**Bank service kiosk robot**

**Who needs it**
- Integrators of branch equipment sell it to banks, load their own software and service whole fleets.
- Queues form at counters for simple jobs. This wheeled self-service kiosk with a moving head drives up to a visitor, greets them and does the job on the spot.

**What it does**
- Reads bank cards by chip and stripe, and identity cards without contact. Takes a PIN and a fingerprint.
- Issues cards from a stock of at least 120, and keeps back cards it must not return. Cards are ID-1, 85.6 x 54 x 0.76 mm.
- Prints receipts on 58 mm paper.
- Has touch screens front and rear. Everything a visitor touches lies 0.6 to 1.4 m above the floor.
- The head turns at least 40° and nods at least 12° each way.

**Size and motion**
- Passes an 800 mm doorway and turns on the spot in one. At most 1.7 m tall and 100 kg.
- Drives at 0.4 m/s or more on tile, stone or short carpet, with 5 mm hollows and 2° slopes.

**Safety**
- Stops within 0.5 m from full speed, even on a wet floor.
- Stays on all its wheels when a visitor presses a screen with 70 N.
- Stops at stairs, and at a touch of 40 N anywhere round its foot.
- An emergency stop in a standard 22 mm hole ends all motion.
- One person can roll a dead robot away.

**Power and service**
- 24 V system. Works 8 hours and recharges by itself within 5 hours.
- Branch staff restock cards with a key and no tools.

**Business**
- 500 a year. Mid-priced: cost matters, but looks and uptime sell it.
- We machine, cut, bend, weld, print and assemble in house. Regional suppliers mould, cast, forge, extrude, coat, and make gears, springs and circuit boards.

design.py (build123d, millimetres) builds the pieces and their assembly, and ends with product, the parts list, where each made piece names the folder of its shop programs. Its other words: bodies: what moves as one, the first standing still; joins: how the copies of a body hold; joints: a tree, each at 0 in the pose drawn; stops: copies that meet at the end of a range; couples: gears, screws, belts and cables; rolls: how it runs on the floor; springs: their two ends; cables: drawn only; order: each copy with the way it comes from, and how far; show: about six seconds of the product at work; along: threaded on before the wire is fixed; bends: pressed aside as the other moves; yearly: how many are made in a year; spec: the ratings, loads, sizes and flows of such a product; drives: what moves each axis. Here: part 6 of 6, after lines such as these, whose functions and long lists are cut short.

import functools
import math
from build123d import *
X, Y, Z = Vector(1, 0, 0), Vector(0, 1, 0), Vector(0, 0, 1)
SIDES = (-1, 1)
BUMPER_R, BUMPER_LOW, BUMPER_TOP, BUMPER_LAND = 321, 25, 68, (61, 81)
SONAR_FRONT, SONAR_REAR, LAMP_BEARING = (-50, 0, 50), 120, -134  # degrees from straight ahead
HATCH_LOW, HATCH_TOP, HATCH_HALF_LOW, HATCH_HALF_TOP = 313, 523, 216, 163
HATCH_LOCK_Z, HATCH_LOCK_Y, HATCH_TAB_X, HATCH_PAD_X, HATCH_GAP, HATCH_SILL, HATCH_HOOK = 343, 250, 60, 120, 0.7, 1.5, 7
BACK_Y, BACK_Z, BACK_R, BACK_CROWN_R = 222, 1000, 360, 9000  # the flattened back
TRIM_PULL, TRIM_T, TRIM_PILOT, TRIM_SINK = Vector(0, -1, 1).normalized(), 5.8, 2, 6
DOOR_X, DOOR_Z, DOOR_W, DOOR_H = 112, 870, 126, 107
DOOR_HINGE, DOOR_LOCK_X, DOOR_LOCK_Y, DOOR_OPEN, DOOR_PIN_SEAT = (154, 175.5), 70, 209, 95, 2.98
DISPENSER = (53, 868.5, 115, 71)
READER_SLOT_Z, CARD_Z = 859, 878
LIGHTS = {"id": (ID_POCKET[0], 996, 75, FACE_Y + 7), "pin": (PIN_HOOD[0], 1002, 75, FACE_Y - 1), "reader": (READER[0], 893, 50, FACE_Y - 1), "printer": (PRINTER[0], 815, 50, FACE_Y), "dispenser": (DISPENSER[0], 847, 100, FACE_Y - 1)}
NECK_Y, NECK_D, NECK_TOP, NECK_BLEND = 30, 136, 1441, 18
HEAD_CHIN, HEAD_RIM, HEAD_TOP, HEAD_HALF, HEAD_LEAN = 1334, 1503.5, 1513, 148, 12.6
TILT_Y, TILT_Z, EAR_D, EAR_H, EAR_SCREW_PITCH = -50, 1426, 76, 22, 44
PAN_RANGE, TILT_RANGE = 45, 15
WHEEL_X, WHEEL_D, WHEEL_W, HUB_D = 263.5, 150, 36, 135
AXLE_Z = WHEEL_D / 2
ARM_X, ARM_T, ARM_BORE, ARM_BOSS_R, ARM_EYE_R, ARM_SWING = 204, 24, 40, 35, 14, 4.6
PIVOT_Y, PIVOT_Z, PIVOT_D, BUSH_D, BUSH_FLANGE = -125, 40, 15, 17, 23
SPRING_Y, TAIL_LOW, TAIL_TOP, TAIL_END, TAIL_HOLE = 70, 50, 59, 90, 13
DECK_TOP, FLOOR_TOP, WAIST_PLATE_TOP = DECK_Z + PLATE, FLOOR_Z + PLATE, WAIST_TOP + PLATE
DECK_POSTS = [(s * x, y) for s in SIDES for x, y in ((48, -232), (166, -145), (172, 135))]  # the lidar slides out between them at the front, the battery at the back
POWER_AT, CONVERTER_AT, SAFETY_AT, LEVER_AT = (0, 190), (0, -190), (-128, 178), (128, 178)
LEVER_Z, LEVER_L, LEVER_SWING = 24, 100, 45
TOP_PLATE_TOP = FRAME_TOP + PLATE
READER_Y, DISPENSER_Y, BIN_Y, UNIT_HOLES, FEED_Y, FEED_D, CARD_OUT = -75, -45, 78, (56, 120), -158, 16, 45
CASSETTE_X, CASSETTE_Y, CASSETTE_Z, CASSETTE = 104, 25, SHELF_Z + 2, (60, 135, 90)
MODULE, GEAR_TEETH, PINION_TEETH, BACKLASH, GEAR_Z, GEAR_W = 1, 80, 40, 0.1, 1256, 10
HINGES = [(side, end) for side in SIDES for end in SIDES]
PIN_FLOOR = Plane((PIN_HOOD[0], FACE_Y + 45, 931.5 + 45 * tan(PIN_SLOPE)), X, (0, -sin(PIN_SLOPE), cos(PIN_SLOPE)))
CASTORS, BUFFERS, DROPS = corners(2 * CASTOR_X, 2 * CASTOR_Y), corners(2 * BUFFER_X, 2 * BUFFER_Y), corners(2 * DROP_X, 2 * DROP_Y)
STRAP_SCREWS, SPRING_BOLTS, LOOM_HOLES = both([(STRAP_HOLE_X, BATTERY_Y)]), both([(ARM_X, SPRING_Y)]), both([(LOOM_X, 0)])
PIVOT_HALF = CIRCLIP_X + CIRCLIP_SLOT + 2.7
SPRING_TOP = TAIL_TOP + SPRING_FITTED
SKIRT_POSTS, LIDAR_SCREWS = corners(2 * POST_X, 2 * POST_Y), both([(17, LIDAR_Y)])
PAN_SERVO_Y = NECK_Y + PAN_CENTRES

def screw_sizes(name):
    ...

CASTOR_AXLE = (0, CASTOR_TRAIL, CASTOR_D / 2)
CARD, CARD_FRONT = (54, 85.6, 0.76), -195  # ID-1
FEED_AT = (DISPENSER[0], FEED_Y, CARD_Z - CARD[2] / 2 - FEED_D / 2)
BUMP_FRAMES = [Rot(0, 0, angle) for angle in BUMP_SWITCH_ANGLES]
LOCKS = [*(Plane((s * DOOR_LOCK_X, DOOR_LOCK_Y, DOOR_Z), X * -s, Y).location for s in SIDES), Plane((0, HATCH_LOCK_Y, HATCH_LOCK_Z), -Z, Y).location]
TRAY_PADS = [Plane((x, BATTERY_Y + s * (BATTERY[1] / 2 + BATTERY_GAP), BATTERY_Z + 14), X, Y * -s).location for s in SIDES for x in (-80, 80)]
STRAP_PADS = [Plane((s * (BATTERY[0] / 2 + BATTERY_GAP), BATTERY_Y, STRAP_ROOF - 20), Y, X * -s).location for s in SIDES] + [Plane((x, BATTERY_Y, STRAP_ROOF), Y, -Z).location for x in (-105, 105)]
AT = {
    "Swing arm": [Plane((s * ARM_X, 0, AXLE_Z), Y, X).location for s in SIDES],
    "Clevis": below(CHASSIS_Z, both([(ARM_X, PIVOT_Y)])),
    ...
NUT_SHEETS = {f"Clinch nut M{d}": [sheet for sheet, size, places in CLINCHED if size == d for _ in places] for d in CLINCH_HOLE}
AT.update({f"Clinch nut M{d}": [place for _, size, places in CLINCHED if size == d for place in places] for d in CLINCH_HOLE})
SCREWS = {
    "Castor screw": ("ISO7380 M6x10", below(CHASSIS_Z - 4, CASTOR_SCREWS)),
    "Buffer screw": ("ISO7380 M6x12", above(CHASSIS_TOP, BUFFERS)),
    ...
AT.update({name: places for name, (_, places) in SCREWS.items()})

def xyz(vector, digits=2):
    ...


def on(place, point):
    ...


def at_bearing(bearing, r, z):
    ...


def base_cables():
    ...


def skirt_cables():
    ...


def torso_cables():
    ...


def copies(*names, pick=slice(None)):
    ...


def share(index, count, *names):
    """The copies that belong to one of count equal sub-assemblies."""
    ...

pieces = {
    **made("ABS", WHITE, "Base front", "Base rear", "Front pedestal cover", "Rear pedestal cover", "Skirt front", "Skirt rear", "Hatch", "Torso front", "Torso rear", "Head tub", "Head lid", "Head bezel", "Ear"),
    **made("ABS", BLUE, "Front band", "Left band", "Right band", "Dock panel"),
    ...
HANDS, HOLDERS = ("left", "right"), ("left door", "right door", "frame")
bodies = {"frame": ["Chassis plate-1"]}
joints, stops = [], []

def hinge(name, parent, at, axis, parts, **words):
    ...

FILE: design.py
for k, (side, hand) in enumerate(zip(SIDES, HANDS)):
    hinge(f"{hand} arm", "frame", (side * ARM_X, PIVOT_Y, PIVOT_Z), X, share(k, 2, "Swing arm", "Pivot bush", "Bearing housing", "Wheel bearing outer", "Wheel snap ring", "Gearmotor", "Gearmotor screw"),
          range=[-ARM_SWING, ARM_SWING])
    hinge(f"{hand} wheel", f"{hand} arm", (side * WHEEL_X, 0, AXLE_Z), X,
          share(k, 2, "Stub axle", "Gearmotor shaft", "Wheel bearing inner", "Bearing spacer", "Hub spacer", "Wheel key", "Wheel hub", "Tyre", "Wheel washer", "Wheel screw"))
    stops += [{"joint": f"{hand} arm", "at": s * ARM_SWING, "between": share(k, 2, "Swing arm", stop)} for s, stop in zip(SIDES, ("Down stop", "Spring cap"))]
    hinge(f"{hand} door", "frame", (side * DOOR_HINGE[0], DOOR_HINGE[1], DOOR_Z), Z * -side, [f"{hand.title()} door-1", *share(k, 3, "Lock barrel", "Lock nut")],
          range=[0, DOOR_OPEN], holds_by="hand", after={f"{hand} door lock": 90})
for k, (name, parent) in enumerate(zip(("left door lock", "right door lock", "hatch lock"), HOLDERS)):
    hinge(name, parent, LOCKS[k].position, Y, share(k, 3, "Lock plug", "Lock cam", "Cam screw"), range=[0, 90], holds_by=share(k, 3, "Lock barrel", "Lock plug"))
for k, (x, y) in enumerate(CASTORS):
    hinge(f"castor {k + 1}", "frame", (x, y, 0), Z, share(k, 4, "Castor fork"))
    hinge(f"castor wheel {k + 1}", f"castor {k + 1}", Vector(x, y) + CASTOR_AXLE, X, share(k, 4, "Castor wheel"))
hinge("neck", "frame", (0, NECK_Y, TOP_PLATE_TOP), Z, copies("Pan shaft", "Pan bearing inner", "Pan spacer", "Pan gear", "Pan stop pin", "Gear screw", "Neck cap", "Yoke", "Yoke screw", "Tilt bearing outer", "Tilt servo screw")
      + copies("Yoke pin", "Tilt stop pin", "Neck cap screw", "Neck hood", "Hood screw") + ["Servo-2"], range=[-PAN_RANGE, PAN_RANGE])
hinge("pan pinion", "frame", (0, PAN_SERVO_Y, GEAR_Z), Z, copies("Pan pinion", "Pinion washer", "Pinion screw") + ["Servo shaft-1"])
head_nuts = [nut for nut, sheet in zip(copies("Clinch nut M3"), NUT_SHEETS["Clinch nut M3"]) if sheet == "Head frame-1"]
hinge("head", "neck", (0, TILT_Y, TILT_Z), X, copies("Head frame", "Tilt pin", "Tilt pin screw", "Tilt bearing inner", "Face display", "Display screw", "Head bezel", "Face lens", "Bezel screw", "Head tub", "Tub screw",
                                                     "Ear", "Ear screw", "Head lid", "Lid screw") + ["Servo shaft-2", *head_nuts], range=[-TILT_RANGE, TILT_RANGE])
hinge("card feed", "frame", FEED_AT, X, ["Feed roller-1"])
hinge("brake release", "frame", (*LEVER_AT, FLOOR_TOP + LEVER_Z), X, ["Brake lever-1"], range=[0, LEVER_SWING], holds_by=["Lever base-1", "Brake lever-1"])
bodies["card"], bodies["cassette"] = ["Card-1"], ["Card cassette-1"]
joints.append({"name": "cassette", "type": "slide", "on": "frame", "moves": "cassette", "at": [CASSETTE_X, CASSETTE_Y, CASSETTE_Z + CASSETTE[2] / 2], "axis": [0, 1, 0], "range": [0, BACK_Y], "comes_out": True,
               "after": {"right door lock": 90, "right door": DOOR_OPEN}, "holds_by": ["Card dispenser-1", "Card cassette-1"]})
joints.append({"name": "card", "type": "slide", "on": "frame", "moves": "card", "at": [DISPENSER[0], CARD_FRONT, CARD_Z], "axis": [0, -1, 0], "range": [0, CARD_OUT], "comes_out": True})


def joined(how, parts, holders):
    """Each part to its holder; the holders share the parts evenly."""
    return [[part, holders[k * len(holders) // len(parts)], how] for k, part in enumerate(parts)]


joins = [
    *joined("press", copies("Pivot bush"), copies("Swing arm")), *joined("snap", copies("Pivot circlip"), ["Pivot pin-1"]), *joined("press", copies("Wheel bearing inner"), copies("Stub axle")),
    *joined("press", copies("Down stop"), copies("Spring bolt")), *joined("snap", copies("Wheel snap ring"), copies("Bearing housing")), *joined("overmould", copies("Tyre"), copies("Wheel hub")),
    *joined("press", copies("Bump spring"), copies("Spring cap")), *joined("glue", copies("Battery pad"), ["Battery tray-1"] * len(TRAY_PADS) + ["Battery strap-1"] * len(STRAP_PADS)),
    *joined("press", copies("Post pin"), ["Chassis plate-1"] * len(DECK_POSTS) + ["Floor plate-1"] * len(SKIRT_POSTS)),
    *joined("weld", ["Bumper hoop-1"], ["Bumper carrier-1"]), *joined("glue", ["Bumper-1"], ["Bumper hoop-1"]), *joined("snap", copies("Switch grommet"), ["Chassis plate-1"]),
    *joined("glue", ["Front band-1"], ["Base front-1"]), *joined("glue", copies("Left band", "Right band", "Switch well"), ["Base rear-1"]),
    *joined("snap", ["Main switch-1"], ["Switch well-1"]), *joined("glue", copies("Floor sensor"), copies("Sensor cowl")),
    *joined("glue", copies("Sonar"), ["Front band-1"] * 3 + ["Left band-1", "Right band-1"] + ["Dock panel-1"] * 2), *joined("glue", ["Status lamps-1"], ["Left band-1"]),
    *joined("glue", copies("Charge contact", "Dock eye"), ["Dock panel-1"]), *joined("glue", ["Depth window-1"], ["Skirt front-1"]),
    *joined("glue", copies("Mic bar", "Presence sensor", "Pilot lamp"), ["Fascia-1"]), *joined("glue", ["Id reader-1"], ["Id pocket-1"]),
    *joined("glue", copies("Light guide", "Short light guide", "Long light guide"), copies("Id pocket", "Pin hood", "Reader bezel", "Fascia", "Dispenser bezel")),
    *joined("glue", copies("Led module"), copies("Light guide", "Short light guide", "Long light guide")),
    *joined("glue", ["Oval panel-1"], ["Torso rear-1"]), *joined("press", copies("Door pin"), copies("Hinge block")), *joined("press", copies("Door washer"), copies("Door pin")),
    *(join for name, sheets in NUT_SHEETS.items() for join in joined("press", copies(name), sheets)),
    *joined("snap", copies("Loom grommet"), copies("Deck", "Floor plate", "Waist plate")), *joined("snap", copies("Lead grommet"), ["Module plate-1"]),
    *joined("press", copies("Pan bearing inner", "Yoke pin"), ["Pan shaft-1"]), *joined("snap", ["Pan snap ring-1"], ["Pan housing-1"]), *joined("press", ["Pan stop pin-1"], ["Pan gear-1"]),
    *joined("press", copies("Tilt bearing outer", "Tilt stop pin"), ["Yoke-1"]), *joined("glue", ["Face lens-1"], ["Head bezel-1"]),
]


def put(parts, way=None, travel=60, **words):
    parts = [parts] if isinstance(parts, str) else parts
    return [{"put": parts, **({"from": xyz(way, 4), "travel": travel} if way else {}), **words}]


def fit(name, travel=40, way=Z, pick=slice(None)):
    """Each copy goes in along its own axis; those with the same way in one step."""
    steps = {}
    for copy, place in zip(copies(name, pick=pick), AT[name][pick]):
        steps.setdefault(tuple(xyz(on(place, way) - place.position, 4)), []).append(copy)
    return [step for along, parts in steps.items() for step in put(parts, along, travel)]


def drive(*names, pick=slice(None)):
    return [step for name in names for step in fit(name, screw_sizes(SCREWS[name][0])[2] + 2, pick=pick)]


def group(name, steps, way=None, travel=60, **words):
    return [{"group": name, "steps": steps}, *put("@" + name, way, travel, **words)]


def part(index, size=1):
    return slice(index * size, (index + 1) * size)


def clinched(sheet):
    """The sheet, and the nuts that are pressed into it."""
    spans = {name: slice(sheets.index(sheet), sheets.index(sheet) + sheets.count(sheet)) for name, sheets in NUT_SHEETS.items() if sheet in sheets}
    return [*put(sheet), *(step for name, span in spans.items() for step in fit(name, 6, pick=span))]


def with_nuts(sheet, way, travel):
    return group(sheet.lower().replace("-", " "), clinched(sheet), way, travel)


def drive_module(k):
    out, one = X * SIDES[k], lambda *names: share(k, 2, *names)
    bearing = lambda j: copies("Wheel bearing inner", "Wheel bearing outer", pick=part(2 * k + j))
    housing = [*put(one("Bearing housing")), *put(bearing(1), -out), *put(one("Bearing spacer"), -out), *put(bearing(0), -out), *put(one("Wheel snap ring"), -out, 15), *put(one("Stub axle"), -out, 80)]
    steps = [*put(one("Swing arm")), *fit("Pivot bush", 12, pick=part(k, 2)), *group(f"{HANDS[k]} housing", housing, out, 30), *put(one("Gearmotor", "Gearmotor shaft"), -out, 30),
             *drive("Gearmotor screw", pick=part(k, 4)), *put(one("Hub spacer"), out, 30), *put(one("Wheel key"), Z, 10),
             *group(f"{HANDS[k]} wheel", [*put(one("Wheel hub")), *put(one("Tyre"), in_place="poured")], out, 40), *put(one("Wheel washer"), out, 15), *drive("Wheel screw", pick=part(k))]
    return group(f"{HANDS[k]} drive", steps, -Z, 130)


def bump_switch(k):
    switch = copies("Bump switch", "Rear bump switch")[k]
    return group(f"bump switch {k + 1}", [*clinched(f"Switch bracket-{k + 1}"), *put(switch, on(BUMP_FRAMES[k], -X), 15), *drive("Bump switch screw", pick=part(k, 2))], -Z, 20)


def hinge_block(k):
    """Pin and washer are pressed on at the bench; the block slides over its bosses until the pin is in the door's lug."""
    steps = [*put(f"Hinge block-{k + 1}"), *fit("Door pin", 12, pick=part(k)), *fit("Door washer", 8, pick=part(k))]
    return group(f"hinge block {k + 1}", steps, path=[[0, 0, 6 * HINGES[k][1]], [0, -40, 0]])


def lock(k):
    return [*put(share(k, 3, "Lock barrel", "Lock plug"), Y, 30), *fit("Lock nut", 25, pick=part(k))]


def lock_cam(k):
    return [*fit("Lock cam", 10, -Z, part(k)), *drive("Cam screw", pick=part(k))]


def guide(name, copy):
    return [*put(copy, -Y, 20), *fit("Led module", 20, -Z, part(list(LIGHTS).index(name)))]


def sonars(pick):
    return fit("Sonar", 15, -Z, pick)


HOOKED_IN = {"turn": {"at": [0, 203, HATCH_TOP + HATCH_HOOK], "axis": [1, 0, 0], "angle": 3}, "path": [[0, 2.5, -HATCH_HOOK - 1], [0, 130, 0]]}
base_order = [
    *put("Chassis plate-1"), *fit("Post pin", 15, pick=slice(len(DECK_POSTS))), *fit("Switch grommet", 15),
    *(step for k in range(4) for step in put(share(k, 4, "Castor plate", "Castor fork", "Castor wheel"), -Z, 20)), *drive("Castor screw"),
    *fit("Clevis", 20), *drive("Clevis screw"), *drive_module(0), *drive_module(1), *fit("Pivot pin", 2 * PIVOT_HALF + 10), *fit("Pivot circlip", 8),
    *fit("Suspension spring", 30), *(step for k, hand in enumerate(HANDS) for step in group(f"{hand} spring cap", [*put(f"Spring cap-{k + 1}"), *fit("Bump spring", 60, pick=part(k))], Z, 75)),
    *drive("Spring cap screw"),
    *(step for k, hand in enumerate(HANDS) for step in group(f"{hand} down stop", [*put(f"Spring bolt-{k + 1}"), *put(f"Stop washer-{k + 1}", Z, 125), *put(f"Down stop-{k + 1}", Z, 125)], -Z, 125)),
    *fit("Spring nut", 15), *fit("Buffer", 20, -Z), *drive("Buffer screw"),
    *(step for name in ("Drop sensor", "Front drop sensor", "Wheel drop sensor", "Rear drop sensor") for step in fit(name, 20, -Z)),
    *(step for k in range(len(BUMP_FRAMES)) for step in bump_switch(k)), *drive("Switch bracket screw"), *fit("Bump stop", 20), *drive("Bump stop screw"),
    *fit("Lead clip", 10), *drive("Clip screw"), *fit("Wheel guard", 90), *drive("Guard screw"),
    *group("bumper", [*put("Bumper carrier-1"), *put("Bumper hoop-1", Z, 15), *put("Bumper-1", Z, 45)], -Z, 80), *drive("Carrier screw"),
    *group("battery tray", [*put("Battery tray-1"), *fit("Battery pad", 10, pick=slice(len(TRAY_PADS)))], Z, 20), *put("Battery-1", Z),
    *group("battery strap", [*put("Battery strap-1"), *fit("Battery pad", 10, pick=slice(len(TRAY_PADS), None))], Z, 130), *drive("Strap screw"), *put("Motor driver-1", Z), *drive("Driver screw"),
    *fit("Standoff", 10, pick=part(0, 8)), *fit("Sensor board", pick=slice(0, 3, 2)), *drive("Board screw", pick=part(0, 8)),
    *fit("Deck post"), *drive("Deck post screw", pick=part(0, len(DECK_POSTS))),
    *group("deck", [*put("Deck-1"), *fit("Loom grommet", 10, pick=part(0, 2)), *fit("Lidar", 15), *drive("Lidar screw"),
                    *(step for channel in copies("Pedestal channel") for step in with_nuts(channel, Z, 15)), *drive("Channel screw", pick=part(0, 4))], Z),
    *drive("Deck post screw", pick=part(1, len(DECK_POSTS))),
    *group("base front", [*put("Base front-1"), *put("Front band-1", Y, 30), *sonars(slice(0, 3))], -Y, 330),
    *group("base rear", [*put("Base rear-1"), *put("Left band-1", at_bearing(50, 1, 0), 30), *put("Right band-1", at_bearing(-50, 1, 0), 30), *put("Switch well-1", Y),
                         *sonars(slice(3, 5)), *put("Status lamps-1", path=[xyz(at_bearing(LAMP_BEARING, -60, 0)), [0, 0, -120]])], Y, 330),
    *group("dock", [*put("Dock panel-1"), *put(copies("Charge contact"), Y, 35), *put("Dock eye-1", -Y, 15), *sonars(slice(5, 7)), *with_nuts("Dock bracket-1", -Y, 40), *drive("Dock panel screw")], Y, 90),
    *drive("Base shell screw", "Dock bracket screw"), *put("Main switch-1", Y, 70), *put("Front pedestal cover-1", Z), *put("Rear pedestal cover-1", Z), *drive("Pedestal screw"),
]
skirt_order = [
    *group("floor", [*put("Floor plate-1"), *fit("Loom grommet", 10, pick=part(1, 2)), *fit("Post pin", 15, pick=slice(len(DECK_POSTS), None)), *fit("Skirt post"),
                     *drive("Skirt post screw", pick=part(0, 4))], Z), *drive("Channel screw", pick=part(1, 4)),
    *fit("Standoff", 10, pick=slice(12, None)), *fit("Power board", 30), *drive("Board screw", pick=slice(12, None)),
    *fit("Converter", 20), *fit("Safety relay", 20), *put(copies("Lever base", "Brake lever"), Z, 20), *drive("Supply screw"),
    *(step for k in range(2) for step in group(f"floor sensor {k + 1}", [*put(f"Sensor cowl-{k + 1}"), *fit("Floor sensor", 10, pick=part(k))], Z, 20)), *drive("Cowl screw"),
    *put(copies("Hammer nut")[::2], Z, 320), *put(copies("Hammer nut")[1::2], Z, 140),
    *(step for k, unit in enumerate(("Depth camera-1", "Router-1")) for step in group(f"panel {k + 1}", [
        *put(share(k, 2, "Equipment panel")), *fit("Computer", 20, Y, part(k)), *drive("Computer screw", pick=part(k, 4)), *put(unit, Z, 20), *drive("Shelf unit screw", pick=part(k, 2))], Y * SIDES[k])),
    *drive("Panel screw"), *fit("Front skirt bracket", 20), *(step for bracket in copies("Rear skirt bracket") for step in with_nuts(bracket, Z, 20)), *drive("Skirt bracket screw"),
    *group("skirt front", [*put("Skirt front-1"), *fit("Depth window", 25)], -Y, 290), *drive("Front skirt screw"),
    *group("skirt rear", [*put("Skirt rear-1"), *group("hatch", [*put("Hatch-1"), *lock(2)], **HOOKED_IN), *lock_cam(2)], Y, 290), *drive("Rear skirt screw"),
    *group("waist", [*clinched("Waist plate-1"), *fit("Loom grommet", 10, pick=part(2, 2)), *put("Waist ring-1", -Z, 20), *drive("Waist screw"), *fit("Fan", 20), *fit("Fan guard", 10), *drive("Fan screw")], Z),
    *drive("Skirt post screw", pick=part(1, 4)),
]

pan_order = [
    *clinched("Top plate-1"), *fit("Pan housing", 15), *drive("Pan housing screw"), *put(share(0, 2, "Pan bearing inner", "Pan bearing outer"), Z, 85), *fit("Pan sleeve", 80), *fit("Pan spacer", 80),
    *put(share(1, 2, "Pan bearing inner", "Pan bearing outer"), Z, 20), *fit("Pan snap ring", 15), *fit("Pan shaft", 95), *fit("Yoke pin", 15),
    *group("pan gear", [*put("Pan gear-1"), *fit("Pan stop pin", 15)], -Z, 25), *drive("Gear screw"),
    *put(["Servo-1", "Servo shaft-1"], Z, 30), *drive("Pan servo screw"), *fit("Pan pinion", 25, -Z), *fit("Pinion washer", 10), *drive("Pinion screw"),
]
fascia_order = [
    *put("Fascia-1"), *put("Mic bar-1", -Y, 30), *put("Mic array-1", Y, 30), *drive("Mic screw"), *put("Presence sensor-1", Y, 30), *fit("Pilot lamp", 20, -Z), *guide("printer", "Short light guide-2"),
    *put("Printer-1", Y, 40), *put(copies("Finger scanner", "Finger glass"), Y, 30), *put(copies("Speaker"), Y, 30), *drive("Unit screw"), *put("Swipe reader-1", -Y, 20), *drive("Swipe screw"),
    *fit("Help button"), *fit("Start button", 45), *fit("Help button nut"), *fit("Start button nut"),
    *group("id pocket", [*put("Id pocket-1"), *guide("id", "Light guide-1")], Y, 30),
    *group("pin hood", [*put("Pin hood-1"), *put("Pin pad-1", -PIN_FLOOR.y_dir, 90), *drive("Pin pad screw"), *guide("pin", "Light guide-2")], Y, 30),
    *group("reader bezel", [*put("Reader bezel-1"), *guide("reader", "Short light guide-1")], -Y, 30),
    *group("dispenser bezel", [*put("Dispenser bezel-1"), *guide("dispenser", "Long light guide-1")], -Y, 30),
    *group("module plate", [*clinched("Module plate-1"), *fit("Lead grommet", 10),
                            *put("Front screen-1", -Y, 20), *drive("Screen screw"), *put(copies("Hub", "Amplifier"), Y, 20), *drive("Box screw"),
                            *fit("Standoff", 10, pick=slice(8, 12)), *fit("Sensor board", pick=part(1)), *drive("Board screw", pick=slice(8, 12))], Y, 100),
    *drive("Fascia screw"), *put("Id reader-1", -Z, 15),
]
rear_order = [
    *put("Oval panel-1"), *put("Rear screen-1", -Y, 40), *drive("Rear screen screw"), *fit("Stop button", 60), *fit("Stop button nut", 55),
    *(step for k, hand in enumerate(HANDS) for step in [*group(f"{hand} door", [*put(f"{hand.title()} door-1"), *lock(k)], Y, 50), *lock_cam(k)]),
    *(step for k in range(len(HINGES)) for step in hinge_block(k)), *drive("Hinge screw"),
]
torso_order = [
    *with_nuts("Left frame-1", Z, 30), *with_nuts("Right frame-1", Z, 30), *drive("Frame screw", pick=part(0, 4)),
    *group("card units", [*clinched("Card shelf-1"), *put("Card reader-1", Z, 20), *put(copies("Card dispenser", "Feed roller", "Card cassette"), Z, 20), *drive("Card unit screw"), *put("Card-1", -Y, 95),
                          *put("Reject bin-1", Z, 20), *drive("Bin screw")], Y, 300), *drive("Card shelf screw"),
    *group("pan drive", pan_order, Z, 40), *drive("Frame screw", pick=part(1, 4)), *put("Shoulder cover-1", Z, 180), *drive("Shoulder screw"),
    *group("fascia", fascia_order, -Y, 110), *drive("Module screw"), *put("Torso front-1", -Y, 240), *drive("Front shell screw"),
    *group("torso rear", [*put("Torso rear-1"), *group("oval panel", rear_order, Y, 90)], Y, 240), *drive("Rear shell screw"), *put("Top trim-1", TRIM_PULL, 60), *put("Front trim-1", TRIM_PULL, 60), *drive("Trim screw"),
]
yoke_order = [*put("Yoke-1"), *(step for k in range(2) for step in put(share(k, 2, "Tilt bearing inner", "Tilt bearing outer"), X * SIDES[k], 12))]
head_order = [
    *clinched("Head frame-1"), *put("Face display-1", -Y, 20), *drive("Display screw"), *group("face", [*put("Head bezel-1"), *put("Face lens-1", -Y, 50)], -Y, 50), *drive("Bezel screw"),
    *group("yoke", yoke_order, Y, 100), *fit("Tilt pin", 20), *drive("Tilt pin screw"), *fit("Tilt stop pin", 20),
    *put(["Servo-2", "Servo shaft-2"], path=[[-25, 0, 0], [0, 120, 0]]), *fit("Tilt servo screw", 25),
    *group("hood", [*put("Neck hood-1"), *put("Neck cap-1", -Z, 110), *drive("Hood screw")], path=[[0, 0, -3], [0, 160, 0]]), *drive("Neck cap screw"),
    *group("tub", [*put("Head tub-1"), *fit("Ear", 15), *drive("Ear screw")], -Z, 180), *drive("Tub screw"),
]
order = [*base_order, *skirt_order, *torso_order, *group("head", head_order, Z, 130), *drive("Yoke screw"), *put("Head lid-1", Z, 20), *drive("Lid screw")]

product = {
    "name": "Bank service kiosk robot",
    "yearly": 500,
    "pieces": pieces,
    "bodies": bodies,
    "joins": joins,
    "joints": joints,
    "stops": stops,
    "couples": [{"follows": "pan pinion", "drive": "neck", "ratio": -GEAR_TEETH / PINION_TEETH, "between": ["Pan pinion-1", "Pan gear-1"]},
                {"follows": "card", "drive": "card feed", "between": ["Card-1", "Feed roller-1"], "friction": True}],
    "springs": [{"copy": f"Suspension spring-{k + 1}", "from": [f"{hand} arm", [*SPRING_BOLTS[k], TAIL_TOP]], "to": ["frame", [*SPRING_BOLTS[k], SPRING_TOP]]} for k, hand in enumerate(HANDS)],
    "bends": [share(k, 2, "Bump spring", "Swing arm") for k in range(2)],
    "drives": [*({"joint": f"{hand} wheel", "by": share(k, 2, "Gearmotor", "Gearmotor shaft"), "rated": 12, "peak": 20, "speed": 400, "brake": True} for k, hand in enumerate(HANDS)),
               {"joint": "neck", "by": ["Servo-1", "Servo shaft-1"], "rated": 4.5, "peak": 9, "speed": 45},
               {"joint": "head", "by": ["Servo-2", "Servo shaft-2"], "rated": 2.5, "peak": 5, "speed": 90},
               {"joint": "card feed", "by": ["Card dispenser-1", "Feed roller-1"], "rated": 0.05, "peak": 0.1, "speed": 720}],
    "rolls": {"along": [0, -1, 0], "wheels": [*([f"{hand} wheel", f"Tyre-{k + 1}"] for k, hand in enumerate(HANDS)), *([f"castor wheel {k + 1}", f"Castor wheel-{k + 1}"] for k in range(4))]},
    # Rails, all from the battery (21 to 29.4 V, 40 A peak) through the power board's 30 A fuse and main relay, which the main switch closes:
    #   drive, battery voltage, 10 A and 25 A peak, through the drive relay -> motor driver (18 to 36 V) -> each motor (orange cable); the driver also feeds each brake and
    #     reads each encoder (grey cable), and takes orders by CAN from the chassis computer. The brakes close when the rail drops; the lever behind the hatch opens them by hand.
    #   24 V, 15 A, regulated by the converter, with a fuse in each branch:
    #     computers, 2.7 A -> chassis computer (data of the lidar, depth camera, both base sensor boards, the battery's gauge) and service computer (face display, data of both screens and the hub);
    #     hub, 4 A, through the safety relay's third path -> card reader, printer, fingerprint scanner, identity reader, PIN pad, swipe reader, microphones, amplifier (speakers) and the torso's sensor board
    #       (five guide lights, help button, presence sensor, pilot lamp). To the dispenser and to the servos with their encoders it gives data only;
    #     fans and lidar, 0.3 A, through the same path -> two fans, and a 5 V regulator on the power board for the lidar;
    #     motion, 4.5 A peak, through the safety relay -> pan servo, tilt servo, the dispenser's motors (orange cables), and the drive relay's coil.
    #   12 V, 1.8 A of 3, from the power board -> both screens, router.
    #   5 V, 0.7 A of 1, from the power board -> ranging board (seven sonars, the four hindmost drop sensors, dock eye, status lamps, the states of dock, drive rail and safety relay)
    #     and reflex board (two floor sensors, eight drop sensors, six bump switches, a stop wire from the ranging board), which has its own wire to the driver's quick stop.
    #     The robot runs at full speed only forward, while both floor sensors see bare floor for 0.5 m and lidar and sonars see nothing within 0.5 m; else it creeps at 0.08 m/s.
    #     It begins to slow down 1.9 m from anyone near its path.
    #   charge, 29.4 V, 15 A, from the dock's contacts through thin-wall leads of 2.5 mm2, a fuse and an ideal diode (0.8 W), so that they are dead away from the dock.
    # Stop: each contact of the button is one channel of the safety relay, which cuts the motion rail, and with it the drive relay, on a second path the driver's safe torque off, and on a third the hub, the fans and the lidar.
    #   The brake lever's switch does the same. Only the start button resets it; a resistor then charges the driver before the drive relay closes.
    #   A drive rail that stays up after a stop shows a welded contact, and the chassis computer drives no more.
    # The frame is bonded to the battery's minus at one pillar of the power board; the coated plates are left bare where they are bolted together.
    # A cable with several cores is drawn as one, and its ties are left out
    "cables": base_cables() + skirt_cables() + torso_cables(),
    "order": order,
    "show": [{"move": {"roll": 400}, "seconds": 1.6}, {"move": {"neck": 35}, "seconds": 0.8}, {"move": {"neck": -25, "head": -8}, "seconds": 1.3}, {"move": {"neck": 0, "head": 14}, "seconds": 0.8},
             {"move": {"card feed": 320}, "seconds": 1}, {"move": {"head": 0}, "seconds": 0.5}],
    "spec": {"size": [2 * BUMPER_R, 2 * BUMPER_R, HEAD_TOP], "volts": 24, "run_hours": 8,
             "grams": 80000},
}
